**Background**

People who have lost the right hand below the elbow often go without a powered hand because it costs too much. A limb clinic that serves them wants a myoelectric prosthetic forearm and hand with five fingers. The usable muscle signal lies on the upper arm, and the wearer's phone turns it into a grip. A small prosthetics workshop will build 30 arms a year.

**Goals**

- Hold cups, balls and handles of different shapes, and pinch small things.
- Carry 1.5 kg in the whole hand and 0.2 kg on one fingertip.
- Close from open in half a second, unloaded.
- Let the other hand turn the wrist at least 80° each way. It must stay put under the full load.
- Let the elbow bend to 105°.
- Survive a 40 N push that bends a straight finger back at its tip.

**Constraints**

- Limb: about 70 mm across, ending 95 mm ahead of the elbow's axis. Upper arm: 72 mm across. Each wearer is measured.
- Elbow axis to longest fingertip: at most 470 mm. Width across the knuckles: at most 105 mm.
- Mass: 750 g with battery.
- Supply: 7.4 V battery on the arm, recharged overnight in place. The hand must be dead while it charges.
- Link to the phone by low-energy radio.
- Daily wear with sweat and light splashes. The soft pieces against the skin come off for washing, and no electronics go with them.
- This is a cheap product for its kind, and cost comes before finish.
- The volume cannot pay back large production tools. One technician assembles each arm with hand tools and simple jigs.

# The design

## What the hand must hold

- **Fingertip.** The longest finger's pad lies 54 + 28 + 18.5 = 100.5 mm from its knuckle. 0.2 kg there asks 1.96 N × 0.1005 m = 0.20 N m.
- **Whole hand.** 14.7 N over four fingers is 3.7 N each. At the end of the longest first segment that is 3.7 × 0.054 = 0.20 N m.
- **Wrist.** The load hangs about 45 mm off the wrist's axis: 14.7 × 0.045 = 0.66 N m.
- **Knock.** 40 N on a tip 114 mm out gives 4.6 N m at the knuckle.

## Decisions

**1. One small servo for each finger, in the palm.** A single motor would need about 4 × 0.20 = 0.8 N m and a load divider, and could not form separate grips. Motors in the forearm would have to pull cords through a wrist that turns. I take 20 g servos with steel gears: 0.5 N m at stall, 0.25 N m rated. The thumb gets two, one to swing and one to bend. Six servos put about 120 g in the hand, which I accept.

**2. The finger servos stand in two rows.** From case to horn face, a servo is 14.9 + 13.6 = 28.5 mm long. Four side by side need 114 mm, more than the 105 mm allowed. Two rows, 33 mm apart, fit a hand 93 mm wide. The middle and ring fingers get 29.8 mm rods, the outer two 60.2 mm rods.

**3. Rigid links close and open the fingers.** Cords only pull, so they need return springs that the servo must fight. Here a rod turns a crossed link, which bends the middle joint as the knuckle turns. A coupler bends the tip. The linkage gears the servo at least 1:1, so 0.25 N m reaches the finger, though part of it goes into bending the outer joints.

**4. A sprung lever lets the finger wrap.** The crossed link stands on a lever at the knuckle. When the first segment meets an object, the lever yields by up to 40° and the outer joints go on closing. Its spring gives 4.2 N × 5.6 mm = 24 N mm. By estimate a pinch lifts the lever with at most 11 N mm, so it stays on its stop.

**5. Hard strip where a stalled servo pushes.** With an outer finger straight, the 10 mm horn stands 20.3° from dead centre. The rod then sees 0.5 / (0.010 × sin 20.3°) = 144 N. Stress in the crossed link's hook is estimated at 570 MPa, still to be tested. Finger rods and crossed links are therefore 1.5 mm hard-rolled 301. Couplers, wrap levers and the thumb's rod are 420 stainless.

**6. Broad shoulders take the knock.** A straight finger meets its knuckle block 2.5° past straight, on about 32 mm² at 10.2 mm radius: 4.6 / 0.0102 = 450 N, or 14 MPa. Without them the linkage would be the stop.

**7. The thumb swings on two 3 mm dowels.** Its carrier straddles the swing servo, whose spline gives only torque. Hanging the thumb on the spline would put every knock into the servo's bearings.

**8. A spring-loaded friction wrist.** A clamped joint loses its grip as it wears. A wave spring, pressed from 11 to 7 mm, gives 270 N and loses only 2.5% for 0.1 mm of wear. Two faces at 16.3 mm mean radius, with friction taken as 0.2, hold 2 × 270 × 0.2 × 0.0163 = 1.8 N m. A tab stops the turn at ±90°, so that the leads in the middle are not wrung.

**9. A silicone liner with a locking pin holds the arm on.** Straps round the elbow would hinder its bend. The arm and its load pull with about 22 N; the bought lock is rated at 500 N. At the crease of the elbow the hard socket is cut back to 68 mm ahead of the axis, and the soft liner fills the gap.

**10. The sensor buttons into a foam elbow sleeve.** An elastic band over its cap presses three stainless electrodes on. The sleeve comes off for washing without the sensor.

**11. Power.** Six stalled servos draw 6 × 1.2 = 7.2 A at 5.5 V; the converter gives 8 A. A changeover switch joins the battery either to the hand or to the charger, so the hand is dead while it charges.

## How the pieces are made at 30 a year

- **Structure and shells:** PA12, printed in nylon powder, so that each socket can fit its wearer with no tool. Most shells are 1.6 mm thick, the socket 2.4 mm. Finger segments are printed with their pin bores upright, then drilled and reamed in a jig.
- **Links:** laser-cut flat, with finished eyes, tumbled and blackened.
- **Spigot, bushes, rivets, electrodes:** turned from acetal, brass and stainless bar.
- **Liner:** pressed in a two-part mould round the lock's pin. Each new limb size needs its own mould, which is not costed.
- **Pads, sleeve, band, tabs:** cut from sheet, foam and fabric.
- **Bought:** servos, battery, pin lock, wave spring, switch, sockets, hinge pins, screws.

## Leads through a turning wrist

Six servo leads pass a 13 mm bore, with slack for the turn, to a round board between socket and wrist. The thumb's bending servo has the only lead that loops outside the hand. It has ties at both ends, a 1.5 A fuse and a plug that fits only the fused socket. Leads from the forearm have loops that let the wrist be drawn 60 mm off for service.

## Assembly

1. Print, paint, ream the bores, set the inserts.
2. Build each finger: linkage and spring into the knuckle block, the bush pressed through, then segments, pins and pads.
3. Screw the servos into the palm frame, then the fingers; join the rods to the horns.
4. Lay the thumb's lead and fit the back panels.
5. Fit the thumb, its dowels and bracket, then the palm cover.
6. Join hand and wrist housing with washer, spring and retainer; fit the control board.
7. Fit lock, charge board, charging socket, switch and pod to the socket; seal the wires. Plug in the charge lead. Its plug and socket are of another series than the sensor's, so that neither lead fits the other's socket: a swap could short the battery.
8. Join the wrist to the socket with four screws. Fit battery, hatch, liner and sleeve.

For service, the battery comes out behind one screw.

## Check against the brief

| Target | Verdict |
|---|---|
| 0.2 kg on a fingertip | To be tested: 0.20 N m asked at the knuckle alone, 0.25 rated. With the outer joints' share the estimated margin is under a tenth at half travel, before friction. If friction takes it, the finger servos need a higher rated torque. The tip has about 3 mm of play |
| 1.5 kg in the hand | To be tested; it relies on the object also bearing on the outer segments |
| Different shapes | To be tested; the levers yield 40°. Pinching small things has to be tried with the tip's play |
| Closing in 0.5 s | Met on the servo's free speed: 117° of horn / 460°/s = 0.25 s |
| Wrist ±80°, holds the load | Turn met, ±90°; hold to be tested, 1.8 N m worked out against 0.66 |
| Elbow to 105° | To be tested; estimated clear to 120° |
| 40 N knock | To be tested. The shoulders see 14 MPa, but the knuckle block's two screws share about 650 N. What their insert and thread hold has to be worked out, as do the middle joint's heel at 2.4 N m and the end joint's coupler at 1.3 N m |
| Limb and upper arm | Met: 70 mm inside the liner, about 95 mm from the elbow's axis to its floor, 72 mm inside the sleeve; the socket is fitted to each wearer |
| Reach 470 mm | Met, 422 mm |
| Width 105 mm | Met, 93 mm |
| Mass 750 g | Missed: estimated 774 g (forearm 352, palm 245, digits 177). The wrist housing stays bare, at a cost in looks: a cuff and collar over it would add 49 g with their fixings. The last 24 g would have to come off the socket, a quarter of its 97 g; how thin its wall can be and still be strong enough has to be worked out |
| 7.4 V, overnight charge | Voltage met; charge to be tested: 1,000 mAh / 0.3 A = 3.3 h, about 4 h with the tail |
| Dead while charging | Met, by the changeover switch |
| Phone | Not shown: the radio isn't in the model yet and has to be chosen; the firmware is still to be written |
| Washing | Met; liner and sleeve come off without electronics |
| Sweat and splashes | To be tested; the boards' varnish must still be specified, finger joints are not sealed |
| One technician, hand tools | To be tried on the first arm, with the hours noted |
| Low cost | Not costed; pieces, liner moulds and hours need prices before release |

Other weak spots:

- If all six servos stalled for good, the converter could overheat. The servos' own overload cut-back is there to prevent this; the firmware's back-off, meant to do the same, isn't written yet.
- Five servo plugs fit each other's sockets. A swap moves the wrong digit, which the first run shows.
- Running time on one charge is not established; the draw over a day's wear must be measured against the 1,000 mAh.
- The thinner socket is not in the model, which has the 2.4 mm wall.

design.py (build123d, millimetres) builds the pieces and their assembly, and ends with product, the parts list, where each made piece names the folder of its shop programs. Part 1 of 4:

FILE: design.py
"""A myoelectric right forearm with a five-fingered linkage hand."""

import math
from bisect import bisect
from collections import defaultdict
from functools import cache
from itertools import accumulate, pairwise

from build123d import *


# Arm frame: origin in the middle of the wrist, X to the fingers, Y to the thumb side, Z out of the back of the hand.
# Side profiles are (x, z) pairs; a positive angle curls a finger. Rows are (x, y0, y1, z0, z1, fullness, widest line).
WRIST_HEIGHT, ARM_YAW, ARM_PITCH, ARM_ROLL = 130.1, -73, 24, 34
FINGER_POSE = {"index": 41, "middle": 36, "ring": 49, "little": 49}
THUMB_SWING_POSE, THUMB_BEND_POSE = 90, 22

# Ranges; a free finger meets the palm with its middle joint at 72 degrees and its end joint at 43; round an object they go on to 90 and 58
BASE_RANGE, MIDDLE_RANGE, WRAP_RANGE, SWING_RANGE, BEND_RANGE, WRIST_RANGE = 90, 92, 40, 90, 60, 90
OVER_TRAVEL = 2.5  # from the end of a range to the shoulder that takes a knock

# Fits and fasteners
PIN, KNUCKLE_PIN, SWING_PIN = 2, 2.5, 3  # knurled hinge pins in the digits, ISO 2338 dowels at the thumb's swing
KNURL_OVER, KNURL_LENGTH = 0.2, 2.2  # a hinge pin's knurl bites into one cheek, whose bore is reamed to the shank's size
PIN_TIGHT, PIN_PLAY = 0.05, 0.05  # a bore is finished so much under the dowel or bush that it holds, or over the pin that it turns on
FORK_PLAY, SEAM = 0.3, 0.4
M2, M2_PITCH, M2_CLEAR, M2_HEAD_ROOM, M3, M3_CLEAR, M3_HEAD_ROOM = 2, 0.4, 2.2, 4.6, 3, 3.4, 6.2
WASHER_D, WASHER_THICK = 5, 0.3  # ISO 7089 M2
TAPPER, TAPPER_PILOT, TAPPER_CLEAR, TAPPER_ROOM, BOSS = 2.2, 1.8, 2.4, 4.8, 5.6  # thread-forming screw 2.2 and its boss
INSERT_LENGTH = 4  # heat-set inserts, in holes 1 over the thread
LEAD_IN, PLUG_GRIP = 0.3, 0.02

# Fingers
KNUCKLES = {"index": (88, 33, 0), "middle": (90, 11, 2), "ring": (90, -11, 2), "little": (88, -33, 0)}
FIRST_LENGTH = {"index": 46, "middle": 54, "ring": 46, "little": 35}
MIDDLE_LENGTH, TIP_LENGTH, THUMB_LENGTH = 28, 32, 35
FINGER_WALL = 1.6
KNUCKLE_CHEEK, MIDDLE_CHEEK, END_CHEEK = 8.5, 7.4, 5.5  # radii of the forks
KNUCKLE_LUG, MIDDLE_LUG, END_LUG = 6.9, 5.2, 4.2  # half widths of the tongues in them
HOOD_ROOM, HOOD_START, HOOD_UNDER, HOOD_TOP, FIRST_FLOOR_START = 9.6, -1.5, 7.3, 12.3, 10.5
KNUCKLE_STOP, KNUCKLE_STOP_ROOT, KNUCKLE_STOP_CREST = 1, -6.4, (-3.2, 12)  # a straight finger's hood meets two shoulders of the block: their face, root and crest
MIDDLE_STOP, MIDDLE_STOP_SPAN, MIDDLE_OVER_TRAVEL = -7.7, (5.3, 9.3), 1.5  # the middle segment's heel meets the first segment at the same time
ROD_ROOM, TONGUE_R, TONGUE_EYE_R = 10.6, 5.7, 2.7
MIDDLE_SHOULDER, END_SHOULDER, MIDDLE_GAP, END_GAP = 8, 6, 9.5, 7.5
FLUTE_HALF, FLUTE_DEPTH = 3, 0.7  # the channel along the back of the two outer segments
SLOT = 1  # half width of the way for the links
GRIP_PAD, LONG_PAD, SHORT_PAD, PAD_THICK, PAD_CORNER = (16, 8), (20, 11), (11, 9), 1.5, 3  # rubber on every face that bears on what is held
PAD_AT, SECOND_PAD_Z, FIRST_PAD_Z, FIRST_PAD_TILT, FIRST_FLOOR_TOP = (18.5, -4.2), -5.7, -8.4, 3, -6.4  # floors of the pads' recesses

# Finger linkage, each point from its own joint with the finger straight
LINK_FOOT, LINK_TAIL, LINK_HEAD = (-4.5, -4.6), (-11.4, 5.2), (-5, 5.8)
COUPLER_FOOT, COUPLER_HEAD = (-3.2, -3.4), (-3.8, 5.5)
LINK_THICK, LINK_WIDTH, PIN_EYE_D, BUSH_EYE_D = 1.5, 3.2, 4.8, 5.6
HOOK_WIDTH, HOOK_SWEEP, HOOK_PLAY, LINK_KNEE, LINK_BEND = 4.7, 118, 0.25, (2, -4.2), (-14, 4.7)
RIVET_HEAD, RIVET_SINK = (4.5, 0.8), 0.4
BUSH_D, BUSH_BORE, BUSH_LENGTH, BUSH_EYE, KNUCKLE_BUSH = 2.97, 2.1, 1.7, 3, 3.5
SHORT_ROD, LONG_ROD, THUMB_ROD, ROD_ARCH = 29.8, 60.2, 24, 3.5
LEVER_THICK, LEVER_R, LEVER_SEAT, LEVER_LIP = 3, 3, (2.6, 5.6), (1.8, 8.4)
SPRING_D, SPRING_WIRE, SPRING_COILS, SPRING_FITTED, SPRING_FREE = 3, 0.45, 21, 19, 23
BLOCK_BACK, BLOCK_FRONT, BLOCK_HALF, BLOCK_BOTTOM, BLOCK_TOP, BLOCK_ROOM = -17.6, -9.9, 9.8, -8.5, 8.3, 4.4  # knuckle block
HEEL_END, HEEL_SPAN, HEEL_TIP, HEEL_ROOT = -21, (-3.8, 6.8), 2.6, 4.6  # the heel joins the block's two sides, and bears when a finger is bent back
BLOCK_SCREW, BLOCK_SEAT, HOOK_GROOVE = (-12.7, 7.1), 4.5, (-15.5, 3.5)
FIST_RELIEF = (-10.8, 6, -12)  # room in the frame for the first segment's pad: from x, half width, up to z

# Digital micro servo, 20 g, steel gears, in the 23 x 11.5 case; its origin is on the shaft, under the lugs
SERVO_LENGTH, SERVO_WIDTH, SERVO_LUGS, SERVO_LUG_THICK, SERVO_HOLE_PITCH = 23, 11.5, 32, 1.6, 27.6
SERVO_UP, SERVO_DOWN, SERVO_NOSE, SERVO_COLLAR_D, SERVO_COLLAR_TOP = 5.4, 14.9, 5.7, 11, 9.1
SPLINE_D, SPLINE_TEETH, SPLINE_TOP, SERVO_LEAD_Z, SERVO_LEAD = 3.9, 15, 12.4, -10.9, 1.1
HORN_FACE, HORN_THICK, HORN_WIDTH, HORN_LONG, HORN_SHORT = 13.6, 2, 6, 10, 6.5
SERVO_STALL, SERVO_RATED, SERVO_SPEED = 0.5, 0.25, 460  # N m and degrees a second on 5.5 V
SERVO_PLAY, SERVO_POST = 0.2, 6
FRONT_ROW, BACK_ROW, SERVO_Z = 59.5, 26.5, -4  # finger servos in the palm
SERVO_SIDE = {"index": 1, "middle": -1, "ring": 1, "little": -1}  # the way that each shaft points along Y

# Palm
HAND_ROWS = [(-2, -34, 35, -21, 16, (2.8, 3), -5), (10, -38.5, 39.5, -25, 18, (3, 3.4), -5), (26, -43, 44, -27.5, 19.5, (3.4, 3.8), -5),
             (50, -46, 46.5, -25.5, 19.5, (3.6, 4.4), -5), (72, -46.5, 46.5, -20.5, 18.5, (3.8, 5), -5), (92, -46.5, 46.5, -18, 16.5, (3.8, 5), -5)]
SHELL = 1.6
FLANGE_BACK, FLANGE_FRONT, FLANGE_SEAT = -2, 4, -1
PALM_SPLIT, PALM_FRONT, PANEL_FRONT = -9.3, 78, 86
FLOOR_TOP, FLOOR_BOTTOM = -10, -15
SPINE, SPINE_THICK = [(FLANGE_FRONT, 7.5), (FLANGE_FRONT, 14), (72.2, 3), (72.2, FLOOR_TOP), (57, FLOOR_TOP), (50, 1)], 3
SPINE_POST = (4.2, 8)  # it backs the two middle knuckle blocks
FLOOR_PLAN = [(2, 30), (26, 39), (40, 40), (66, 40), (70.5, 42.8), (PALM_FRONT, 42.8), (PALM_FRONT, 22), (PALM_FRONT + 2, 21)]
PANEL_SEAMS = [(-19, -22), (0, 0), (19, 22)]  # y at the wrist and at the knuckles
SCALLOP, SCALLOP_AHEAD = 11.5, 1.5
PANEL_LUGS = {"index": (26, 5.5), "middle": (9.5, 11.5), "ring": (-9.5, 11.5), "little": (-26, 5.5)}
PANEL_LUG_LENGTH, PANEL_TONGUE, TONGUE_PLAY = 4, (2.5, 5.6, 2.4), 0.25
COVER_SCREWS, COVER_BOSS_Z, COVER_SEAT_Z = [(14, -18), (52, -27), (66, 9.5)], -15.5, -17.1
COVER_FRONT, PALM_PAD_AT, PALM_PAD_TILT, PALM_PAD_PITCH = 77.2, (66.4, -21.3), 12.5, 19
THUMB_NOTCH = [(-5, 4.4), (42.3, 4.4), (42.3, 19.5), (49.6, 22), (56.3, 23.6), (56.3, 41), (66, 47), (66, 60), (-5, 60)]
THUMB_LEAD_ANGLE = 60  # the thumb's lead climbs the flange's rim this far
LEAD_WAY, LEAD_GROOVE_X, LEAD_FLARE, PALM_TIE = 2.5, 2.5, 26.5, 20  # its three cores, bunched, lie in a groove of the flange, which flares at the rim, and the radius at which a tie on it lies in a pocket
LEAD_WELL, LEAD_LANE = (49, 10), 1.6  # where the leads come up through the floor, and the lane between the back servos

# Thumb; the carrier's frame lies on the swing axis, Z toward the thumb
SWING_AXIS, SWING_SERVO_X = (28.5, -20), 30.9
THENAR_BACK, THENAR_FRONT, THENAR_SPAN, THENAR_BOTTOM = 11, 41.8, (4.9, 41), -27.7  # housing of the swing servo
SWING_ACCESS, ARM_ROOM = 8, (49.6, 21.5, -12.5)
REAR_JOURNAL, FRONT_JOURNAL = (3.6, 12), (45.9, 10)  # the two dowels that the thumb swings on: start and length
BRACKET_SPAN, BRACKET_HUB, BRACKET_FOOT, BRACKET_SCREW, BRACKET_KEY = (50.1, 55.1), 4.5, (20, 2.3), 7.3, (4, 1.2)  # front bearing of the thumb
SERVO_WAY = (66.5, 6, -14)
CARRIER_BACK, CARRIER_FRONT, CARRIER_SPAN, CARRIER_FLOOR = 7, 52, (-7, 33.5), (14.5, 17.5)
CARRIER_ARM, CARRIER_ARM_FRONT, CARRIER_HUB, CARRIER_CHEEK, CARRIER_WEB = 5.5, 47.5, 4.5, 8.5, 43
CARRIER_RIB = (12, (-4.9, -1.2), 6)  # its start, its faces and its height
THUMB_STOP = 5  # a straight thumb's tongue meets two shoulders in the carrier's fork, which start so far along its back
BEND_SERVO, THUMB_KNUCKLE, THUMB_SPREAD, THUMB_LUG = (36, 23.45), (60, 29), 60, (1, 10)
THUMB_COVER_ROWS = [(CARRIER_BACK, *CARRIER_SPAN, -7, 35, 3.8, 14), (32, *CARRIER_SPAN, -9, 38, 3.8, 14), (CARRIER_FRONT, *CARRIER_SPAN, -9, 38, 3.8, 14)]
THUMB_COVER_SCREWS = [(13, 22), (46.3, 20)]
THUMB_LEAD_AT, THUMB_TIE = (1.5, 20), 5  # where the lead leaves the cover, and how far inside a tie stops a pull on it

# Wrist
WRIST_FACE, WRIST_HUB_BACK, WRIST_BORE, WRIST_PLAY = -4, -15, 28, 0.4
SPIGOT_FLANGE, CABLE_BORE, SPIGOT_PCD, SPIGOT_CHAMFER = 36, 13, 20.5, 0.5
WAVE_SPRING, WAVE_FITTED, WAVE_FREE, WAVE_LOAD = (29, 37), 7, 11, 270  # bore and outside, heights, newtons; the 0.4 mm that the stack may stray change its push by a tenth
THRUST_BORE, THRUST_THICK = 28, 1.5  # the hub slips between this acetal washer and the spigot's flange at about 1.8 N m
RETAINER_D, RETAINER_THICK, RETAINER_TAB, RETAINER_REACH, WRIST_STOP = 37, 3, 6, 23.5, 8
HOUSING_OUTSIDE = [(-91, 37.3), (-72, 37.3), (-71, 33.2), (-68, 33.2), (-67, 35.5), (-58, 35.5), (-57, 33), (-50, 33), (-30, 27.5), (-7, 24), (WRIST_FACE, 24)]
HOUSING_INSIDE = [(-7, 22.2), (-30, 25.7), (-50, 31.2), (-58, 31.2), (-60, 33.7), (-65, 33.7), (-67, 31.2), (-74, 31.2), (-74, 35.3), (-90.4, 35.3), (-91, 35.9)]
BOARD_RIB = [(-56, 26.5), (-56, 32), (-50, 32), (-43, 30), (-43, 26.5)]  # joins a boss of the board to the wall over its whole length

# Forearm; angles round it run from the back of the hand toward the thumb
SOCKET_ROWS = [(-242, -37, 46, -43, 40, 2.1, -1), (-185, -39.5, 44, -42, 40, 2.1, -1), (-146, -39.5, 39.5, -39.5, 39.5, 2, 0), (-91.3, -37.8, 37.8, -37.8, 37.8, 2, 0)]
SOCKET_WALL, CUP_END, CUP_DOME, LINER_WALL, LINER_PROUD = 2.4, -114, 30, 2, 4
SOCKET_NECK, SOCKET_NECK_END, BAY_R = (33.1, 35.1), -74.5, 35
LOCK_X, LOCK_ANGLE, LOCK_DISH, LINER_FLOOR = -112, 218, (15, 33), -123.5  # the pin lock's seat, the way of its button, the dish that guards this (diameter, floor)
DRAIN_D, DRAIN_ANGLE, DRAIN_X, DRAIN_SLOPE = 3, 238, -118.5, 10  # a duct lets air and water out of the cup's end, past the boards' bay
ELBOW, CREASE_ANGLE, RIM_TILT, ELBOW_BEND = (-218, 3.5, -1), 108, 22, 58
CREASE_TRIM, RIM_ROUND = 68, 0.8  # at the crease the hard wall ends in a rounded rim so far ahead of the elbow, which bends to 120 degrees; the soft liner fills the gap
OUTER_ANGLE = -56  # the line of the pod
NECK_SCREW_START, NECK_SCREW_X, NECK_SCREW_SEAT = 61, -82, 37  # four screws join the wrist housing to the socket's neck
POD_ROWS = [(-223, -14.5, 14.5, 22, 51, 2.6, 38), (-184, -17.5, 17.5, 22, 62, 2.8, 44), (-150, -17.5, 17.5, 22, 67.5, 2.6, 46), (-124, -17.5, 17.5, 22, 70, 2.4, 46), (-92, -17.5, 17.5, 22, 70, 2.4, 46)]
POD_MOUTH, POD_RAKE, HATCH_THICK, HATCH_SCREW = (-95, 43), 42, 1.6, 33
HATCH_ROUNDS = [((-26, 0), 12.8), ((-8, 6), 10), ((-8, -6), 10)]
HATCH_END, HATCH_TONGUE, HATCH_TILT = 2, (1.7, 10, 1.2), 8  # a tongue hooks its lower end under the pod's lip
SKIRT_PLAN, SKIRT_WRAP = [(-92.5, 40), (-123, 40), (-107, 14)], 55
SKIRT_SCREW, POD_SCREW = (-103, 41, 39.6), (-198, 0, 45.5)  # x, angle and seat; x, y and the height of its boss
BATTERY_SIZE, BATTERY_AT = (64, 24, 14), (-147, 0, 44)
BATTERY_PAD_THICK, BATTERY_PAD_SQUEEZE = 3, 1
POD_WIRE_HOLE, WIRE_SEAL = (-109, 0, 15), (35, 37.7)  # sealant fills the hole between these two radii of the forearm
BUTTON_AT, GROMMET_AT, BUTTON_TRAVEL = (-3.5, 44), (7.5, 43), 1.5
SWITCH_AT, SWITCH_ANGLE, SWITCH_PANEL, SWITCH_WELL = (-103, 32), 140, 2, (27, 16)  # the rocker lies below the socket's skin
CHARGE_AT, CHARGE_ANGLE, CHARGE_WELL = (-103, 36), 184, 11.5

# Armband; its frame has Z up the upper arm and X toward the crease of the elbow
SLEEVE_R, SLEEVE_THICK, SLEEVE_LENGTH, SLEEVE_GAP = 39, 3, 91, 1
BAND_WIDTH, BAND_THICK, BAND_START, BAND_WRAP = 20, 1.5, 60, 335
BAND_HEIGHT, BAND_TILT, BAND_GUIDE = 65, 10, (1.2, 0.7)  # the band crosses the sensor's cap over the electrodes, between two ribs, and rises to the sleeve's top on the far side
FLAP_WIDTH, FLAP_SEWN, FLAP_HOOKED = 18, 18, 28  # hook tape closes the band; its two laps are in degrees
TAB_WIDTH, TAB_THICK, TAB_LAP, TAB_BEND, TAB_SLIT = 14, 1, 16, (25, 6), (1.5, 9)  # webbing on each side of the elbow: its step over the rim (angle, radius) and its buttonhole's slit
STUD_AT, STUD_SEAT, STUD_PAD, STUD_NECK, STUD_HEAD = 15, 42.2, 9, 4, (7, 1.8)  # the socket's studs, below the elbow and out from its middle
TAPE_ANGLE, TAPE_WIDTH, TAPE_START, TAPE_END = 12, 7, 28, 64
SENSOR_ANGLE, SENSOR_HEIGHT, SENSOR_SIZE, SENSOR_DECK, SENSOR_TOP = -88, 61, (40, 32), SLEEVE_R + 1.5, SLEEVE_R + 9.8
SENSOR_EDGE = 3
SENSOR_FOOT, SENSOR_SOLE, SENSOR_SCREWS = (28, 24), SLEEVE_R - 4.2, [(-16, -11.5), (16, 11.5)]
SENSOR_LIP, SEAL_CORD, SEAL_ROOM = (1.8, 16, 1.3), 1.5, (6.4, 1.9)  # lips that button the sensor into the sleeve; O-rings round the electrodes
ELECTRODES, ELECTRODE_D, ELECTRODE_HEAD, ELECTRODE_SHANK = [(-8, -6.5), (8, -6.5), (8, 6.5)], 9, 1.2, 4
ELECTRODE_CHAMFER, ELECTRODE_TAPPED, ELECTRODE_DRILLED = 0.6, 4, 5
SENSOR_CABLE, PLUG_BOOT, PLUG_LEAN = 2.5, 10, 35
SENSOR_LOOP = [(-236, 21, 59), (-249, 0, 82), (-254, -22, 75), (-249, -33, 47)]
SENSOR_BOARD, SENSOR_BOARD_THICK = (30, 26), 1
JACK_AT, JACK_PLUG, JACK_TAG_HOLE, JACK_PEG_HOLE = (-15, 7), 3.5, 1.6, 1.2

# Control board; its frame has Z toward the elbow
BOARD_X, BOARD_D, BOARD_THICK, BOARD_PCD, BOARD_CLOCK = -56, 60, 1.6, 53, 30
BOARD_SLOT = (25, 9)  # the servos' plugs pass it, and a key reaches each screw of the wrist as this is turned
SERVO_SOCKETS = {"index": (10.6, -9), "middle": (10.6, -17.5), "ring": (-1, -17.5), "little": (-1, -9), "swing": (-12.6, -17.5), "bend": (-13.6, -9.6)}
SENSOR_SOCKET, BUTTON_SOCKET, POWER_SOCKET = (-22.8, -4), (-22.8, 3), (13.5, 16.5)
PH, EH, VH = (2, 4.5, 6, 0.5, 0.75, 3.9), (2.5, 3.8, 6, 0.64, 0.95, 5), (3.96, 8.5, 9.4, 1.14, 1.7, 3.9)  # JST series: pitch, depth, height, pin, hole, length beyond the end pins
FUSED_SERVO = "bend"  # its lead loops outside the hand, and ends in an EH plug that fits the fused socket only

# Charge board, on the cup's end; its frame has Z toward the wrist and Y outward
CHARGER_AT, CHARGER_ANGLE, CHARGER_SIZE, CHARGER_CORNER = (-111, 20.5), 60, (34, 16), 3
CHARGER_SCREWS, CHARGER_SOCKET = [(-13, -4), (13, -4)], (0, -3.6)

# Wires through the pod's hole: x and y from its middle, lean toward the elbow, diameter
POWER_WIRE, CHARGE_WIRE, BUTTON_WIRE = 1.6, 1.3, 1
SEALED_WIRES = {"sensor": (0, 4.2, 45, SENSOR_CABLE), "plus": (4.4, 1.6, 10, POWER_WIRE), "minus": (4.4, -0.6, 10, POWER_WIRE), "charge": (4.4, -2.6, 10, CHARGE_WIRE),
                "button": (-1, -3.2, 45, BUTTON_WIRE), "button return": (-1, -4.8, 45, BUTTON_WIRE)}

# Rocker switch, from its data sheet
ROCKER_L = 21  # rim length, in front of the panel
ROCKER_W = 15  # rim width
ROCKER_RIM = 2  # rim thickness
ROCKER_CUT_L = 19.2  # cut-out length
ROCKER_CUT_W = 13  # cut-out width
ROCKER_PANEL_MIN = 0.8  # thinnest panel
ROCKER_PANEL_MAX = 2.5  # thickest panel
ROCKER_DEPTH = 12.5  # body depth behind the panel's front, without the tabs
ROCKER_TILT = 10  # tilt of the rocker to either side
ROCKER_TAB_W = 4.8  # width of the push-on tabs
ROCKER_TAB_L = 7.5  # length of the tabs
ROCKER_TABS = [[-7, 0], [0, 0], [7, 0]]  # tabs' places, x and y: on, common, off

# Charging socket for a 3.5 x 1.35 plug, from its data sheet
CHARGE_PIN = 1.3  # centre pin
CHARGE_MOUTH = 3.9  # opening for the plug
CHARGE_FLANGE = 10.2  # flange diameter
CHARGE_FLANGE_H = 1.5  # flange height
CHARGE_NECK = 8  # major diameter of the neck's thread
CHARGE_FLATS = 7.3  # across the neck's two flats
CHARGE_LEN = 12  # neck length behind the panel's front
CHARGE_DEEP = 9  # depth that the plug enters
CHARGE_PANEL = 2  # panel thickness
CHARGE_NUT = 10  # nut, across flats
CHARGE_NUT_H = 2  # nut height
CHARGE_TAGS = [[0, 0], [0, -2.6], [0, 2.6]]  # solder tags, as [x, y]: centre pin, sleeve, switch
CHARGE_TAG = [1.6, 0.3, 5]  # tag: width, thickness, length

# Sealed pin lock for liners; its frame stands on the seat, Z toward the wrist and X toward the button
LOCK_BODY, LOCK_SPIGOT, LOCK_EAR, LOCK_SCREWS = (20, 9), (12, 3.8), 2, [(0, -13.5), (0, 13.5)]
LOCK_TOWER, LOCK_POCKET, LOCK_SEAL_ROOM = (9, 22.5), 21, (14.4, 2)  # its closed end round the pin, and the socket's seat for the O-ring on its spigot
LOCK_SLIDE, LOCK_SLIDE_Z, LOCK_EYE, LOCK_TRAVEL = (13, 10, 1.4), 4, (6.8, 1.15, 0.7), 1.2  # the slide's eye: diameter, offset and lead-in
LOCK_STEM, LOCK_STEM_END, LOCK_BUTTON = 4, 15, (8, 35, 37)  # the button's diameter, and where its head starts and ends
LOCK_PIN, LOCK_PIN_ROOT, LOCK_PIN_TIP, UMBRELLA, UMBRELLA_HUB = 6, 4.4, 19, (28, -9.3, -7.8), (10, -4.8)
LOCK_NOTCHES, LOCK_NOTCH_PITCH, LOCK_NOTCH_LAND, LOCK_NOTCH_RAMP, LOCK_SPARE = 5, 2.5, 0.3, 1, 0.5  # the first notch catches 10.5 before the liner is home, the last 0.5 before

# 3.5 mm jack socket, from its data sheet
JACK_WIDE = 6.1  # body width
JACK_LEN = 12.1  # body length
JACK_HIGH = 5  # body height
JACK_AXIS = 2.5  # the plug's axis above the board
JACK_NOSE = 5  # nose diameter
JACK_NOSE_L = 2  # nose length
JACK_BORE = 3.6  # bore for the plug
JACK_REACH = 14.5  # depth that the plug enters, from the nose's end
JACK_TAGS = [[2.3, 3.2], [2.3, 10.2], [-2.3, 11.3]]  # terminals, as [x, y]
JACK_TAG = [0.3, 1.2, 2.5]  # terminal: size along x, along y, length below the board
JACK_PEGS = [[0, 1.6], [0, 8.6]]  # locating pegs, as [x, y]
JACK_PEG = 1.1  # peg diameter

# Cable tie, from its data sheet
TIE_STRAP, TIE_HEAD = (2.5, 1), (5, 4.7, 3.6)

# Sizes that follow from these
PIN_RUN = PIN + PIN_PLAY
SERVO_MID = SERVO_NOSE - SERVO_LENGTH / 2
SERVO_HOLES = (SERVO_MID - SERVO_HOLE_PITCH / 2, SERVO_MID + SERVO_HOLE_PITCH / 2)
ROD_Y = (LINK_THICK + BUSH_LENGTH) / 2
ROD_SIDE = ROD_Y + 2
LEVER_FACE = LINK_THICK / 2 - BUSH_LENGTH
LEVER_Y = LEVER_FACE - LEVER_THICK / 2
SPIGOT_END = WRIST_HUB_BACK - THRUST_THICK - WAVE_FITTED
SPIGOT_D, SPIGOT_LENGTH, SPIGOT_SHOULDER = WRIST_BORE - WRIST_PLAY, FLANGE_SEAT - SPIGOT_END, WRIST_FACE - SPIGOT_END
ELECTRODE_LENGTH = SENSOR_DECK - SENSOR_SOLE
BRACKET_SCREWS = [(sum(BRACKET_SPAN) / 2, SWING_AXIS[0] + side * BRACKET_SCREW) for side in (-1, 1)]
SPIGOT_SCREWS = [(SPIGOT_PCD / 2 * math.sin(math.radians(a)), SPIGOT_PCD / 2 * math.cos(math.radians(a))) for a in (0, 120, 240)]
BOARD_SCREWS = [(BOARD_PCD / 2 * math.cos(math.radians(BOARD_CLOCK + a)), BOARD_PCD / 2 * math.sin(math.radians(BOARD_CLOCK + a))) for a in (0, 120, 240)]
NECK_SCREWS = [NECK_SCREW_START + 90 * k for k in range(4)]
SLEEVE_WRAP = 360 - math.degrees(SLEEVE_GAP / SLEEVE_R)
SLEEVE_START = TAPE_ANGLE + (360 - SLEEVE_WRAP) / 2
FLAP_START, FLAP_WRAP = BAND_START + BAND_WRAP - FLAP_SEWN, FLAP_SEWN + 360 - BAND_WRAP + FLAP_HOOKED
BAY_END = BATTERY_AT[0] - BATTERY_SIZE[0] / 2 - BATTERY_PAD_THICK + BATTERY_PAD_SQUEEZE
WINDOW_ANGLE = math.degrees(math.asin((SENSOR_FOOT[1] / 2 + FORK_PLAY) / (SLEEVE_R - SLEEVE_THICK)))
WINDOW_SPAN = [SENSOR_HEIGHT + side * (SENSOR_FOOT[0] / 2 + FORK_PLAY) for side in (-1, 1)]
BAND_CORNER = (SENSOR_TOP - SENSOR_EDGE, SENSOR_SIZE[1] / 2 - SENSOR_EDGE)
TAB_SLOPE = (STUD_SEAT - SLEEVE_R - (2 * TAB_BEND[1] + TAB_THICK) * (1 - math.cos(math.radians(TAB_BEND[0])))) / math.sin(math.radians(TAB_BEND[0]))
OUTER_FINGERS = ("index", "little")
LOW, HIGH = (Align.CENTER, Align.CENTER, Align.MIN), (Align.CENTER, Align.CENTER, Align.MAX)
FAR = 200


# Sculpted bodies

def section(x, y0, y1, z0, z1, n, mid, slope, side):
    """The outline across X at x: y0 to y1 wide at height mid, z0 to z1 high. n: 2 an ellipse, 3 full, 6 nearly square; (above, below) if they differ. Both halves lean in from mid by slope, the draft."""
    y, half, edges = (y0 + y1) / 2, (y1 - y0) / 2, []
    for high, power in zip((z1 - mid, z0 - mid), n if isinstance(n, tuple) else (n, n)):
        if abs(high) < 1e-6:
            edges.append(Edge.make_line((x, y1, mid), (x, y0, mid)))
            continue
        lean = min(slope * abs(high), 0.6 * half)
        turns = [k * math.pi / 400 for k in range(401)]
        rise = [abs(math.sin(t)) ** (2 / power) if 0 < k < 400 else 0 for k, t in enumerate(turns)]
        fine = [Vector(x, y + (half - lean * r) * math.copysign(abs(math.cos(t)) ** (2 / power), math.cos(t)), mid + high * r) for t, r in zip(turns, rise)]
        run = [0, *accumulate((b - a).length for a, b in zip(fine, fine[1:]))]
        spots = [(bisect(run, s := run[-1] * k / 12) - 1, s) for k in range(1, 12)]
        points = [fine[0], *(fine[i] + (fine[i + 1] - fine[i]) * ((s - run[i]) / (run[i + 1] - run[i])) for i, s in spots), fine[-1]]
        ways = [Vector(0, -lean, way * high).normalized() * (run[-1] / 12) for way in (1, -1)]
        edges.append(Edge.make_spline(points, ways, parameters=list(range(13)), scale=False))
    return Wire([edges[side < 0], Edge.make_line((x, y0, mid), (x, y1, mid))] if side else edges)


def rounded(s, depth, how):
    """Rows that close the end s over depth: a "dome", a barrel about "y" or "z" (which narrows at its tip, for draft), or "flat" with an edge of that radius."""
    x, y0, y1, z0, z1, n, mid = s
    y, out = (y0 + y1) / 2, []
    for f in (0.12, 0.2, 0.3, 0.4, 0.5, 0.6, 0.7, 0.8, 0.87, 0.93, 0.97, 0.99, 1):
        fy, fz = {"dome": (f, f), "y": (1, f), "z": (f, 1 - (1 - f) ** 4 * 1.3), "flat": (1, 1)}[how]
        edge = abs(depth) * (1 - f) * (how == "flat")
        out.append((x + depth * (1 - math.sqrt(1 - f * f)), y + (y0 - y) * fy + edge, y + (y1 - y) * fy - edge, mid + (z0 - mid) * fz + edge, mid + (z1 - mid) * fz - edge, n, mid))
    return out


def even(rows):
    """Rows at even steps, on curves that pass through the given ones and never overshoot them: a loft through uneven sections bulges."""
    flat = [(*r[:5], *(r[5] if isinstance(r[5], tuple) else (r[5], r[5])), r[6]) for r in rows]
    steps = [math.hypot(b[0] - a[0], max(abs(v - u) for u, v in zip(a[1:5], b[1:5]))) for a, b in zip(flat, flat[1:])]
    rates = [[(v - u) / h for u, v in zip(a, b)] for a, b, h in zip(flat, flat[1:], steps)]
    slopes = [rates[0], *([2 * p * q / (p + q) if p * q > 0 else 0 for p, q in zip(a, b)] for a, b in zip(rates, rates[1:])), rates[-1]]
    out, count = [], min(max(round(sum(steps) / 15), 20), 40)
    for i in range(count):
        s, k = i * sum(steps) / (count - 1), 0
        while k < len(steps) - 1 and s > steps[k]:
            s, k = s - steps[k], k + 1
        t, h = s / steps[k], steps[k]
        r = [(1 + 2 * t) * (1 - t) ** 2 * a + t * (1 - t) ** 2 * h * p + t * t * (3 - 2 * t) * b + t * t * (t - 1) * h * q for a, b, p, q in zip(flat[k], flat[k + 1], slopes[k], slopes[k + 1])]
        out.append((*r[:5], (r[5], r[6]), r[7]))
    return out


def laid(rows, wall, start, end, past):
    rows = [(*r[:5], r[5] if len(r) > 5 else 2.5, r[6] if len(r) > 6 else (r[3] + r[4]) / 2) for r in rows]
    if wall:
        slope = lambda k, i: (rows[min(k + 1, len(rows) - 1)][i] - rows[max(k - 1, 0)][i]) / (rows[min(k + 1, len(rows) - 1)][0] - rows[max(k - 1, 0)][0])
        rows = [(r[0], *(r[i] + wall * math.hypot(1, slope(k, i)) * (1 if i % 2 else -1) for i in range(1, 5)), *r[5:]) for k, r in enumerate(rows)]
    for way, how in ((1, start), (-1, end)):
        first, rest = (rows[0], rows[1:]) if way > 0 else (rows[-1], rows[-2::-1])
        first = (first[0] + way * (wall if how else -past * bool(wall)), *first[1:])
        rows = ((rounded(first, way * max(how[0] - wall, 1), how[1]) if how else [first]) + rest)[::way]
    return even(rows)


def body(rows, wall=0.0, start=None, end=None, side=0, past=1.0, draft=1.5, at=Plane.XY):
    """A smooth solid along X through rows (x, y0, y1, z0, z1, n, mid); n and mid may be left off; mid = z0 (a flat bottom) is for solid bodies with square or dome ends only.
    start, end: (depth, "dome", "y", "z" or "flat") closes that end inside the first or last x, round or with an edge radius, and the next row lies further in than depth; None cuts it square and leaves it open.
    With wall: the room inside, which runs past an open end. side: 1 or -1 gives only what lies above or below mid; a room then reaches 1 past it, so that a half shell is the one less the other. at: where X, Y and Z lie."""
    rows = [(*r[:6], r[6] - side * bool(wall)) for r in laid(rows, wall, start, end, past)]
    near = [(rows[max(k - 1, 0)], rows[min(k + 1, len(rows) - 1)]) for k in range(len(rows))]
    steep = [min(math.hypot(1, max(abs(b[1] - a[1]), abs(b[2] - a[2])) / (b[0] - a[0])), 4) for a, b in near]
    return Solid.make_loft([at * section(*r, math.tan(math.radians(draft)) * s, side) for r, s in zip(rows, steep)])


@cache
def skin(name, wall=0.0):
    """The outer body of a shell, or the room that lies a wall's thickness inside it."""
    rows, ends = {
        "hand": (HAND_ROWS, {}),
        "socket": (SOCKET_ROWS, {}),
        "cup": ([*SOCKET_ROWS[:3], (CUP_END, *SOCKET_ROWS[2][1:])], dict(end=(CUP_DOME, "dome"))),
        "pod": (POD_ROWS, {}),
        "thumb": (THUMB_COVER_ROWS, dict(start=(6, "flat"), end=(5, "flat"))),
    }[name]
    return body(rows, wall, draft=0, **ends)


# Plane linkages

def plus(p, q):
    return (p[0] + q[0], p[1] + q[1])


def minus(p, q):
    return (p[0] - q[0], p[1] - q[1])


def turned(p, angle):
    c, s = math.cos(math.radians(angle)), math.sin(math.radians(angle))
    return (p[0] * c + p[1] * s, p[1] * c - p[0] * s)


def heading(p, q=(0, 0)):
    """The angle that turns +x toward p, seen from q."""
    return -math.degrees(math.atan2(p[1] - q[1], p[0] - q[0]))


def elbow(p, r, q, s):
    """The pin that lies r from p and s from q, on the dorsal side of the line from p to q."""
    d = math.dist(p, q)
    along = (r * r - s * s + d * d) / (2 * d)
    return plus(p, turned((along, math.sqrt(r * r - along * along)), heading(q, p)))


def crossed(foot, straight_foot, length, head):
    """A crossed link over a segment of that length: the angles of the next segment and of the link."""
    straight_head = plus((length, 0), head)
    pin = elbow(foot, math.dist(straight_foot, straight_head), (length, 0), math.hypot(*head))
    return heading(pin, (length, 0)) - heading(head), heading(pin, foot) - heading(straight_head, straight_foot)


def servo_x(finger):
    return BACK_ROW if finger in OUTER_FINGERS else FRONT_ROW


def finger_angles(finger, base):
    """Middle joint, end joint, crossed link, coupler, horn and rod, and the rod's pin on the horn."""
    middle, link = crossed(turned(LINK_FOOT, -base), LINK_FOOT, FIRST_LENGTH[finger], LINK_HEAD)
    end, coupler = crossed(turned(COUPLER_FOOT, -middle), COUPLER_FOOT, MIDDLE_LENGTH, COUPLER_HEAD)
    tail = plus(LINK_FOOT, turned(minus(LINK_TAIL, LINK_FOOT), base + link))
    shaft = (servo_x(finger) - KNUCKLES[finger][0], SERVO_Z - KNUCKLES[finger][2])
    crank = elbow(shaft, HORN_LONG, tail, LONG_ROD if finger in OUTER_FINGERS else SHORT_ROD)
    return dict(middle=middle, end=end, link=base + link, coupler=middle + coupler, horn=heading(crank, shaft), rod=heading(tail, crank), crank=crank)


def thumb_angles(bend):
    end, coupler = crossed(turned(COUPLER_FOOT, -bend), COUPLER_FOOT, THUMB_LENGTH, COUPLER_HEAD)
    lug = plus(THUMB_KNUCKLE, turned(THUMB_LUG, bend - THUMB_SPREAD))
    crank = elbow(BEND_SERVO, HORN_SHORT, lug, THUMB_ROD)
    return dict(end=end, coupler=bend + coupler, horn=heading(crank, BEND_SERVO), rod=heading(lug, crank), crank=crank)


# Frames

def pivot(p, angle=0, y=0):
    return Pos(p[0], y, p[1]) * Rot(0, angle, 0)


def facing(at, way, x=None):
    return Location(Plane(origin=at, z_dir=way, x_dir=x or ((0, 1, 0) if way[0] else (1, 0, 0))))


def around(angle, x=0, r=0):
    """A frame on the forearm whose Z points outward at that angle."""
    return Rot(-angle, 0, 0) * Pos(x, 0, r)


def finger_servo(finger):
    side = SERVO_SIDE[finger]
    face = KNUCKLES[finger][1] + ROD_Y - side * BUSH_LENGTH / 2
    return facing((servo_x(finger), face - side * HORN_FACE, SERVO_Z), (0, side, 0))


ARM = Pos(0, 0, WRIST_HEIGHT) * Rot(0, 0, ARM_YAW) * Rot(0, ARM_PITCH, 0) * Rot(ARM_ROLL, 0, 0)
OUTER = around(OUTER_ANGLE)
ELBOW_JOINT = Pos(ELBOW) * around(CREASE_ANGLE)
LIP = ELBOW_JOINT * Rot(0, RIM_TILT - 90, 0)
UPPER_ARM = ELBOW_JOINT * Rot(0, ELBOW_BEND - 90, 0)
SENSOR = UPPER_ARM * Rot(0, 0, SENSOR_ANGLE) * facing((0, 0, SENSOR_HEIGHT), (1, 0, 0), (0, 0, 1))
MOUTH = pivot(POD_MOUTH, POD_RAKE)
BOARD = facing((BOARD_X, 0, 0), (-1, 0, 0), (0, 0, 1))
SWITCH = around(SWITCH_ANGLE, *SWITCH_AT) * Rot(0, 0, 90)
CHARGE = around(CHARGE_ANGLE, *CHARGE_AT)
LOCK = around(LOCK_ANGLE, LOCK_X) * facing((0, 0, 0), (1, 0, 0), (0, 0, 1))
LOCK_PUSH = facing((0, 0, LOCK_SLIDE_Z + LOCK_SLIDE[2] / 2), (1, 0, 0))
DRAIN = around(DRAIN_ANGLE, DRAIN_X) * Rot(0, DRAIN_SLOPE, 0)
CHARGER = around(CHARGER_ANGLE, *CHARGER_AT) * facing((0, 0, 0), (1, 0, 0))
WIRE_WAYS = {name: Pos(POD_WIRE_HOLE[0] + x, y, sum(WIRE_SEAL) / 2) * Rot(0, -lean, 0) for name, (x, y, lean, _) in SEALED_WIRES.items()}
STUDS = [UPPER_ARM * facing((0, 0, -STUD_AT), (0, side, 0), (0, 0, 1)) for side in (-1, 1)]
PALM_PADS = [pivot(PALM_PAD_AT, 180 - PALM_PAD_TILT, k * PALM_PAD_PITCH) for k in (-1, 0, 1)]
SWING_SERVO = facing((SWING_SERVO_X, *SWING_AXIS), (1, 0, 0))
THUMB_SERVO = facing((BEND_SERVO[0], BUSH_LENGTH / 2 + HORN_FACE, BEND_SERVO[1]), (0, -1, 0))
LEAD_EXIT = facing((CARRIER_BACK, *THUMB_LEAD_AT), (1, 0, 0))
LEAD_GROOVE = around(THUMB_LEAD_ANGLE, LEAD_GROOVE_X)
PLUG_BOOT_ROOT = pivot((-11.5, 0), -PLUG_LEAN)
SKIRT_SCREWS = [around(OUTER_ANGLE + side * SKIRT_SCREW[1], SKIRT_SCREW[0]) for side in (-1, 1)]


# Features that many pieces have

def side_plane(y):
    """Side profiles are drawn here and run toward -Y."""
    return Plane.XZ.offset(-y)


def bore(at, d, start, stop, mode=Mode.SUBTRACT):
    """A round hole, or with Mode.ADD a boss, along the Z of a frame."""
    with Locations(at * Pos(0, 0, min(start, stop))):
        Cylinder(d / 2, abs(stop - start), align=LOW, mode=mode)


def lead_in(at, d, z, way):
    """The chamfer on the mouth of a hole that runs from z that way."""
    with Locations(at * Pos(0, 0, z) * Rot(0 if way > 0 else 180, 0, 0)):
        Cone(d / 2 + 2 * LEAD_IN, d / 2, 2 * LEAD_IN, mode=Mode.SUBTRACT)


def across(p):
    return facing((p[0], 0, p[1]), (0, 1, 0))


def pin_holes(holes):
    """Bores across a piece, each as (place, diameter, y of the mouth that the pin enters); after printing they are drilled and reamed."""
    for p, d, mouth in holes:
        bore(across(p), d, -FAR, FAR)
        lead_in(across(p), d, mouth, -1)


def pad_outline(size, grown=0.0):
    with BuildSketch() as sketch:
        RectangleRounded(size[0] + 2 * grown, size[1] + 2 * grown, PAD_CORNER + grown)
    return sketch.sketch


def pad_recess(at, size):
    extrude(at * pad_outline(size, SEAM / 2), amount=2 * PAD_THICK, mode=Mode.SUBTRACT)


def block(xs, ys, zs, mode=Mode.ADD, at=Location()):
    with Locations(at * Pos(sum(xs) / 2, sum(ys) / 2, sum(zs) / 2)):
        Box(abs(xs[1] - xs[0]), abs(ys[1] - ys[0]), abs(zs[1] - zs[0]), mode=mode)


def outline(*points):
    with BuildSketch() as sketch:
        with BuildLine():
            Polyline(*points, close=True)
        make_face()
    face = sketch.sketch.face()
    return face if face.normal_at().Z > 0 else -face


def hull(*circles):
    """The taut outline round circles (centre, radius), which are listed clockwise."""
    with BuildSketch() as sketch:
        corners = []
        for (p, r), (q, s) in pairwise([*circles, circles[0]]):
            out = heading(q, p) - math.degrees(math.acos((r - s) / math.dist(p, q)))
            corners += [plus(p, turned((r, 0), out)), plus(q, turned((s, 0), out))]
        add(outline(*(c for c, before in zip(corners, [corners[-1], *corners]) if math.dist(c, before) > 1e-6)))
        for p, r in circles:
            if r:
                with Locations(p):
                    Circle(r)
    return sketch.sketch


def prism(profile, ys, mode=Mode.ADD):
    """A side profile, extruded between two values of y."""
    extrude(side_plane(max(ys)) * profile, amount=abs(ys[1] - ys[0]), dir=(0, -1, 0), mode=mode)


def turned_shape(points, axis=Axis.X, mode=Mode.ADD):
    """A profile of (along, radius) pairs, revolved about X or Z."""
    profile = outline(*points) if axis == Axis.X else Plane.XZ * outline(*((r, z) for z, r in points))
    revolve(profile, axis, mode=mode)


def servo_posts(at, start, stop, foot):
    """Two posts for a servo's lugs, between two heights along its shaft; foot is the side, along the servo's Y, that they stand on."""
    for x, way in zip(SERVO_HOLES, (-1, 1)):
        block((SERVO_MID + way * (SERVO_LENGTH / 2 + SERVO_PLAY), x + way * 2.6), (foot * (SERVO_WIDTH / 2 + 1), -foot * 3.5), (start, stop), at=at)
        bore(at * Pos(x, 0), TAPPER_PILOT, start, stop)


# Fingers

def first_bores(length):
    return [((0, 0), KNUCKLE_PIN, 10.1), ((length, 0), PIN, 8.9), (plus((length, 0), COUPLER_FOOT), PIN, 8.8)]


def second_bores(length, lug):
    return [((0, 0), PIN_RUN, MIDDLE_LUG), (lug, PIN, MIDDLE_LUG), ((length, 0), PIN, 7.7)]


TIP_BORES = [((0, 0), PIN_RUN, END_LUG), (COUPLER_HEAD, PIN, END_LUG)]
BLOCK_BORES = [((0, 0), KNUCKLE_BUSH - PIN_TIGHT, KNUCKLE_LUG)]
CARRIER_BORES = [(p, PIN, CARRIER_CHEEK) for p in (THUMB_KNUCKLE, plus(THUMB_KNUCKLE, turned(COUPLER_FOOT, -THUMB_SPREAD)))]


def first_pad(length):
    """The place and the size of a segment's pad."""
    return pivot(((FIRST_FLOOR_START + length - MIDDLE_GAP) / 2, FIRST_PAD_Z), 180 - FIRST_PAD_TILT), SHORT_PAD if length == FIRST_LENGTH["little"] else LONG_PAD


def second_pad(length):
    return pivot(((MIDDLE_SHOULDER + length - END_GAP) / 2, SECOND_PAD_Z), 180), SHORT_PAD if length == MIDDLE_LENGTH else GRIP_PAD


TIP_PAD = (pivot(PAD_AT, 180), GRIP_PAD)

def make_first_segment(length):
    rows = [(-10, -10, 10, -9.5, HOOD_TOP, (5, 4), 1), (0.3 * length, -10.3, 10.3, -9.5, HOOD_TOP, 3.4, 1), (length - 6, -9, 9, -8, 10, 4, 1), (length + 9, -8.7, 8.7, -8, 9.8, 4, 1)]
    joint, fork, wall = (length, 0), KNUCKLE_LUG + FORK_PLAY, length - MIDDLE_GAP
    stop = [plus(joint, turned((MIDDLE_STOP, z), -MIDDLE_OVER_TRAVEL)) for z in (MIDDLE_STOP_SPAN[0], 15)]
    with BuildPart() as room:
        add(body(rows, FINGER_WALL, draft=0))
        block((FIRST_FLOOR_START - 2, length - MIDDLE_GAP - 2), (-20, 20), (FIRST_FLOOR_TOP, 20), Mode.INTERSECT)
    with BuildPart() as first:
        add(body(rows, draft=0))
        prism(hull(((0, 0), KNUCKLE_CHEEK), ((HOOD_START, HOOD_TOP + 0.3), 0), ((0.3 * length, 14), 0), ((length - MIDDLE_GAP, 11.5), 0), (joint, MIDDLE_CHEEK), ((length / 2, -13), 0)), (-12, 12), Mode.INTERSECT)
        add(room.part, mode=Mode.SUBTRACT)
        prism(outline((-12, -15), (FIRST_FLOOR_START, -15), (FIRST_FLOOR_START, HOOD_UNDER), (KNUCKLE_STOP, HOOD_UNDER), (KNUCKLE_STOP, 15), (-12, 15)), (-fork, fork), Mode.SUBTRACT)  # fork round the knuckle block
        bore(across((0, 0)), 2 * HOOD_ROOM, -BLOCK_ROOM - FORK_PLAY, BLOCK_ROOM + FORK_PLAY)  # room for the lever
        prism(hull(((0, 0), HOOD_ROOM - 1), ((HOOD_START, ROD_ROOM - 4), 4), ((2.5, ROD_ROOM - 4.5), 4)), (-SLOT - 0.1, ROD_SIDE), Mode.SUBTRACT)  # and for the rod's eye in a fist
        block((0, length), (-SLOT - 0.1, SLOT + 0.1), (-15, 8.1), Mode.SUBTRACT)  # the crossed link goes in through this slit
        prism(outline((wall, -15), (wall, stop[0][1] - 2), *stop, (length + 10, 15), (length + 10, -15)), (-MIDDLE_LUG - FORK_PLAY, MIDDLE_LUG + FORK_PLAY), Mode.SUBTRACT)  # fork, with a shoulder for the middle segment's heel
        block((wall, length), (-SLOT - 0.1, SLOT + 0.1), (0, 15), Mode.SUBTRACT)
        pad_recess(*first_pad(length))
        pin_holes(first_bores(length))
    return first.part


@cache
def make_standard_first_segment():
    return make_first_segment(FIRST_LENGTH["index"])


def make_long_first_segment():
    return make_first_segment(FIRST_LENGTH["middle"])


def make_short_first_segment():
    return make_first_segment(FIRST_LENGTH["little"])


def make_second_segment(length, lug, travel, heel):
    rows = [(MIDDLE_SHOULDER, -8.3, 8.3, -6.5, 9, 3.5, 1), (length / 2 + 2, -8.1, 8.1, -6.3, 9.1, 3.3, 1), (length + 7, -7.5, 7.5, -5.8, 8.2, 3.5, 1)]
    joint, reach = (length, 0), math.hypot(*COUPLER_FOOT)
    past = OVER_TRAVEL - math.degrees(FORK_PLAY / reach)
    back = past + OVER_TRAVEL
    with BuildPart() as second:
        add(body(rows, draft=0))
        prism(hull(((MIDDLE_SHOULDER - 0.1, -1), 0), ((MIDDLE_SHOULDER - 0.1, 12), 0), ((length - END_GAP, 10), 0), (joint, END_CHEEK), ((MIDDLE_SHOULDER + 2, -9), 0)), (-10, 10), Mode.INTERSECT)
        prism(hull(((0, 0), TONGUE_R), (lug, TONGUE_EYE_R), ((MIDDLE_SHOULDER + 3, 7.4), 0), ((MIDDLE_SHOULDER + 3, -4), 0)), (-MIDDLE_LUG, MIDDLE_LUG))
        if heel:  # it stops the straight finger, and spares the coupler's pin
            low, high = MIDDLE_STOP_SPAN
            prism(outline((0, 0), (MIDDLE_STOP, low), (MIDDLE_STOP, high - LEAD_IN), (MIDDLE_STOP + LEAD_IN, high), (lug[0], high), (MIDDLE_SHOULDER + 3, 7.4)), (-MIDDLE_LUG, MIDDLE_LUG))
        with BuildSketch(side_plane(10)):  # the coupler's pin runs in this way, whose far end stops the bent joint
            with BuildLine() as way:
                CenterArc((0, 0), reach, -heading(COUPLER_FOOT) - back, travel + back + past)
            SlotArc(way.line.edge(), PIN + 2 * FORK_PLAY)
        extrude(amount=20, mode=Mode.SUBTRACT)
        prism(outline((-10, -10), (length, -10), (length, 6.8), (lug[0] + 4, 6.8), (lug[0] + 4, 15), (-10, 15)), (-SLOT, SLOT), Mode.SUBTRACT)
        block((MIDDLE_SHOULDER, length), (-FLUTE_HALF, FLUTE_HALF), (rows[0][4] - FLUTE_DEPTH, 15), Mode.SUBTRACT)
        block((length - END_GAP, length + 10), (-END_LUG - FORK_PLAY, END_LUG + FORK_PLAY), (-15, 15), Mode.SUBTRACT)
        pad_recess(*second_pad(length))
        pin_holes(second_bores(length, lug))
    return second.part


@cache
def make_middle_segment():
    return make_second_segment(MIDDLE_LENGTH, LINK_HEAD, MIDDLE_RANGE, True)


def make_thumb_segment():
    return make_second_segment(THUMB_LENGTH, THUMB_LUG, BEND_RANGE, False)


@cache
def make_fingertip():
    rows = [(END_SHOULDER, -7.5, 7.5, -5.6, 8.3, (4, 3.2), 0.5), (18, -7.4, 7.4, -5.4, 7.2, (4, 3.2), 0.5), (TIP_LENGTH, -7, 7, -5.2, 5.6, (3.4, 3.2), 0)]
    with BuildPart() as tip:
        add(body(rows, end=(6.5, "dome"), draft=0))
        prism(hull(((0, 0), 4.2), (COUPLER_HEAD, 2.6), ((END_SHOULDER + 2, 7.3), 0), ((END_SHOULDER + 2, -4.6), 0)), (-END_LUG, END_LUG))
        prism(outline(*((row[0], row[4] - FLUTE_DEPTH) for row in rows), (TIP_LENGTH, 15), (END_SHOULDER, 15)), (-FLUTE_HALF, FLUTE_HALF), Mode.SUBTRACT)
        block((-10, 2), (-SLOT, SLOT), (-10, 10), Mode.SUBTRACT)
        pad_recess(*TIP_PAD)
        pin_holes(TIP_BORES)
    return tip.part


@cache
def make_pad(size):
    with BuildPart() as pad:
        extrude(pad_outline(size), amount=PAD_THICK)
    return pad.part


def make_grip_pad():
    return make_pad(GRIP_PAD)


def make_long_pad():
    return make_pad(LONG_PAD)


def make_short_pad():
    return make_pad(SHORT_PAD)


def make_link(spine, eyes):
    """A flat steel link along a bent line, with eyes (centre, outside, hole)."""
    with BuildPart() as link:
        with BuildSketch(Plane.XZ):
            for p, q in pairwise(spine):
                with Locations(((p[0] + q[0]) / 2, (p[1] + q[1]) / 2)):
                    SlotCenterToCenter(math.dist(p, q), LINK_WIDTH, rotation=-heading(q, p))
            for p, outside, hole in eyes:
                with Locations(p):
                    Circle(outside / 2)
                    Circle(hole / 2, mode=Mode.SUBTRACT)
        extrude(amount=LINK_THICK / 2, both=True)
    return link.part


def make_crossed_link(length):  # its hooked tail reaches round the knuckle's bush
    head, bend = plus((length, 0), LINK_HEAD), plus((length, 0), LINK_BEND)
    way = KNUCKLE_BUSH + 2 * HOOK_PLAY
    throat = plus(LINK_FOOT, turned(turned(LINK_FOOT, 180), -HOOK_SWEEP))
    with BuildPart() as link:
        with BuildSketch(Plane.XZ):
            add(hull((throat, way / 2 + HOOK_WIDTH), (LINK_TAIL, PIN_EYE_D / 2), (LINK_FOOT, BUSH_EYE_D / 2)))
            for ends in pairwise([(LINK_FOOT, BUSH_EYE_D / 2), (LINK_KNEE, HOOK_WIDTH / 2), (bend, LINK_WIDTH / 2), (head, LINK_WIDTH / 2)]):
                add(hull(*ends))
            with Locations(head):
                Circle(PIN_EYE_D / 2)
            with BuildLine() as path:
                CenterArc(LINK_FOOT, math.hypot(*LINK_FOOT), -heading((0, 0), LINK_FOOT) - 2 * OVER_TRAVEL, HOOK_SWEEP + 2 * OVER_TRAVEL)
            SlotArc(path.line.edge(), way, mode=Mode.SUBTRACT)
            for at, d in ((LINK_TAIL, PIN), (LINK_FOOT, BUSH_EYE), (head, PIN_RUN)):
                with Locations(at):
                    Circle(d / 2, mode=Mode.SUBTRACT)
        extrude(amount=LINK_THICK / 2, both=True)
        with Locations(across(LINK_TAIL) * Pos(0, 0, -LINK_THICK / 2)):
            Cone(PIN / 2 + RIVET_SINK, PIN / 2, RIVET_SINK, align=LOW, mode=Mode.SUBTRACT)
    return link.part


@cache
def make_standard_crossed_link():
    return make_crossed_link(FIRST_LENGTH["index"])


def make_long_crossed_link():
    return make_crossed_link(FIRST_LENGTH["middle"])


def make_short_crossed_link():
    return make_crossed_link(FIRST_LENGTH["little"])


def make_coupler(length):
    head = plus((length, 0), COUPLER_HEAD)
    return make_link([COUPLER_FOOT, (3, -3.6), (length - 9, 3.6), head], [(COUPLER_FOOT, PIN_EYE_D, PIN_RUN), (head, PIN_EYE_D, PIN_RUN)])


@cache
def make_finger_coupler():
    return make_coupler(MIDDLE_LENGTH)


def make_thumb_coupler():
    return make_coupler(THUMB_LENGTH)


def make_push_rod(length):  # arched over the servos and the knuckle's bush
    return make_link([(0, 0), (5, ROD_ARCH), (length - 4, ROD_ARCH), (length, 0)], [((x, 0), BUSH_EYE_D, BUSH_EYE) for x in (0, length)])


@cache
def make_short_rod():
    return make_push_rod(SHORT_ROD)


@cache
def make_long_rod():
    return make_push_rod(LONG_ROD)


def make_thumb_rod():
    return make_link([(0, 0), (THUMB_ROD, 0)], [((0, 0), BUSH_EYE_D, BUSH_EYE), ((THUMB_ROD, 0), PIN_EYE_D, PIN_RUN)])


@cache
def make_wrap_lever():  # it leaves its stop when the first segment meets an object
    x, z = LEVER_SEAT
    with BuildPart() as lever:
        with BuildSketch(Plane.XZ):
            add(hull(((0, 0), LEVER_R), (LINK_FOOT, LEVER_R)))
            add(outline((0, 0), (x, 1), (x, z + SPRING_D / 2 + 0.2), (LEVER_LIP[0], z + SPRING_D / 2 + 0.4), LEVER_LIP, (4.6, 7.7), (5.4, 2.5), (1.9, -2.2)))
            Circle((KNUCKLE_BUSH + PIN_PLAY) / 2, mode=Mode.SUBTRACT)
            with Locations(LINK_FOOT):
                Circle(M2 / 2, mode=Mode.SUBTRACT)
        extrude(amount=LEVER_THICK / 2, both=True)
    return lever.part


@cache
def make_knuckle_block():
    rest_stop = [turned((along, -LEVER_R), heading(LINK_FOOT)) for along in (8, 3.5)]
    wrap_stop = turned(LEVER_LIP, -WRAP_RANGE)[0]
    hood = [turned((KNUCKLE_STOP, z), -OVER_TRAVEL) for z in (KNUCKLE_STOP_CREST[1], 0)]
    lug = hull(((0, 0), 5.5), ((BLOCK_FRONT - 1, BLOCK_BOTTOM), 0), ((BLOCK_FRONT - 1, BLOCK_TOP), 0))
    shoulder = outline(*hood, (BLOCK_FRONT, 0), (BLOCK_FRONT, BLOCK_TOP), (KNUCKLE_STOP_ROOT, BLOCK_TOP), KNUCKLE_STOP_CREST)  # it stops the straight finger
    pocket, floor = facing((0, LEVER_Y, LEVER_SEAT[1]), (1, 0, 0)), BLOCK_BOTTOM + HEEL_ROOT
    with BuildPart() as knuckle:
        block((BLOCK_BACK, BLOCK_FRONT), (-BLOCK_HALF, BLOCK_HALF), (BLOCK_BOTTOM, BLOCK_TOP))
        chamfer(knuckle.edges().filter_by(Axis.X).group_by(Axis.Z)[-1], 1)
        prism(outline((HEEL_END, BLOCK_BOTTOM), (HEEL_END, BLOCK_BOTTOM + HEEL_TIP), (BLOCK_BACK, floor), (BLOCK_BACK, BLOCK_BOTTOM)), HEEL_SPAN)
        prism(shoulder, (-BLOCK_ROOM, -SLOT - 0.1))  # on the lever's side the shoulder reaches over it
        bore(across((0, 0)), 2 * (HOOD_ROOM - FORK_PLAY), -BLOCK_ROOM, 0)
        for ys in ((-BLOCK_ROOM, -KNUCKLE_LUG), (ROD_SIDE, KNUCKLE_LUG)):
            prism(lug + shoulder, ys)
        prism(outline((BLOCK_FRONT, -8), (rest_stop[0][0], -7), *rest_stop, (wrap_stop, 3.2), (wrap_stop, BLOCK_TOP), (BLOCK_FRONT, BLOCK_TOP)), (-BLOCK_ROOM - 0.9, -SLOT - 0.1))  # the lever's two stops
        block((BLOCK_BACK, BLOCK_FRONT), (-SLOT - 0.1, BLOCK_ROOM), (floor, 15), Mode.SUBTRACT)
        prism(outline((BLOCK_BACK, floor), (HOOK_GROOVE[0], BLOCK_BOTTOM), (0, BLOCK_BOTTOM), (0, 0), (BLOCK_BACK, 0)), (-SLOT - 0.1, SLOT + 0.1), Mode.SUBTRACT)  # room for the link's hook
        bore(pocket, SPRING_D + 0.3, LEVER_SEAT[0] - SPRING_FITTED, 0)
        for side in (-1, 1):
            bore(Pos(BLOCK_SCREW[0], side * BLOCK_SCREW[1]), M2_CLEAR, BLOCK_BOTTOM, BLOCK_TOP)
        pin_holes(BLOCK_BORES)
    return knuckle.part


def make_tube(outside, inside, length):
    with BuildPart() as tube:
        Cylinder(outside / 2, length, align=LOW)
        Cylinder(inside / 2, length, align=LOW, mode=Mode.SUBTRACT)
    return tube.part


@cache
def make_wrap_spring():
    return make_tube(SPRING_D, SPRING_D - 2 * SPRING_WIRE, SPRING_FITTED)


@cache
def make_link_bush():
    return make_tube(BUSH_D, BUSH_BORE, BUSH_LENGTH)


@cache
def make_knuckle_bush():  # pressed through both lugs; the wrap lever turns on it and the knuckle's pin in it
    with BuildPart() as bush:
        Cylinder(KNUCKLE_BUSH / 2, 2 * KNUCKLE_LUG, align=LOW)
        chamfer(bush.edges().group_by(Axis.Z)[-1], LEAD_IN)
        Cylinder((KNUCKLE_PIN + PIN_PLAY) / 2, 2 * KNUCKLE_LUG, align=LOW, mode=Mode.SUBTRACT)
    return bush.part


def make_rivet(tail):
    """A shoulder rivet that stands on the link's face; tail is the profile of its shank's end."""
    head, top = RIVET_HEAD[0] / 2, BUSH_LENGTH + RIVET_HEAD[1]
    with BuildPart() as rivet:
        turned_shape([(tail[0][0], 0), *tail, (0, PIN / 2), (0, BUSH_D / 2), (BUSH_LENGTH, BUSH_D / 2), (BUSH_LENGTH, head), (top, head), (top, 0)], Axis.Z)
    return rivet.part


@cache
def make_link_rivet():  # set flush into the link's countersink
    return make_rivet([(-LINK_THICK, PIN / 2 + RIVET_SINK), (RIVET_SINK - LINK_THICK, PIN / 2)])
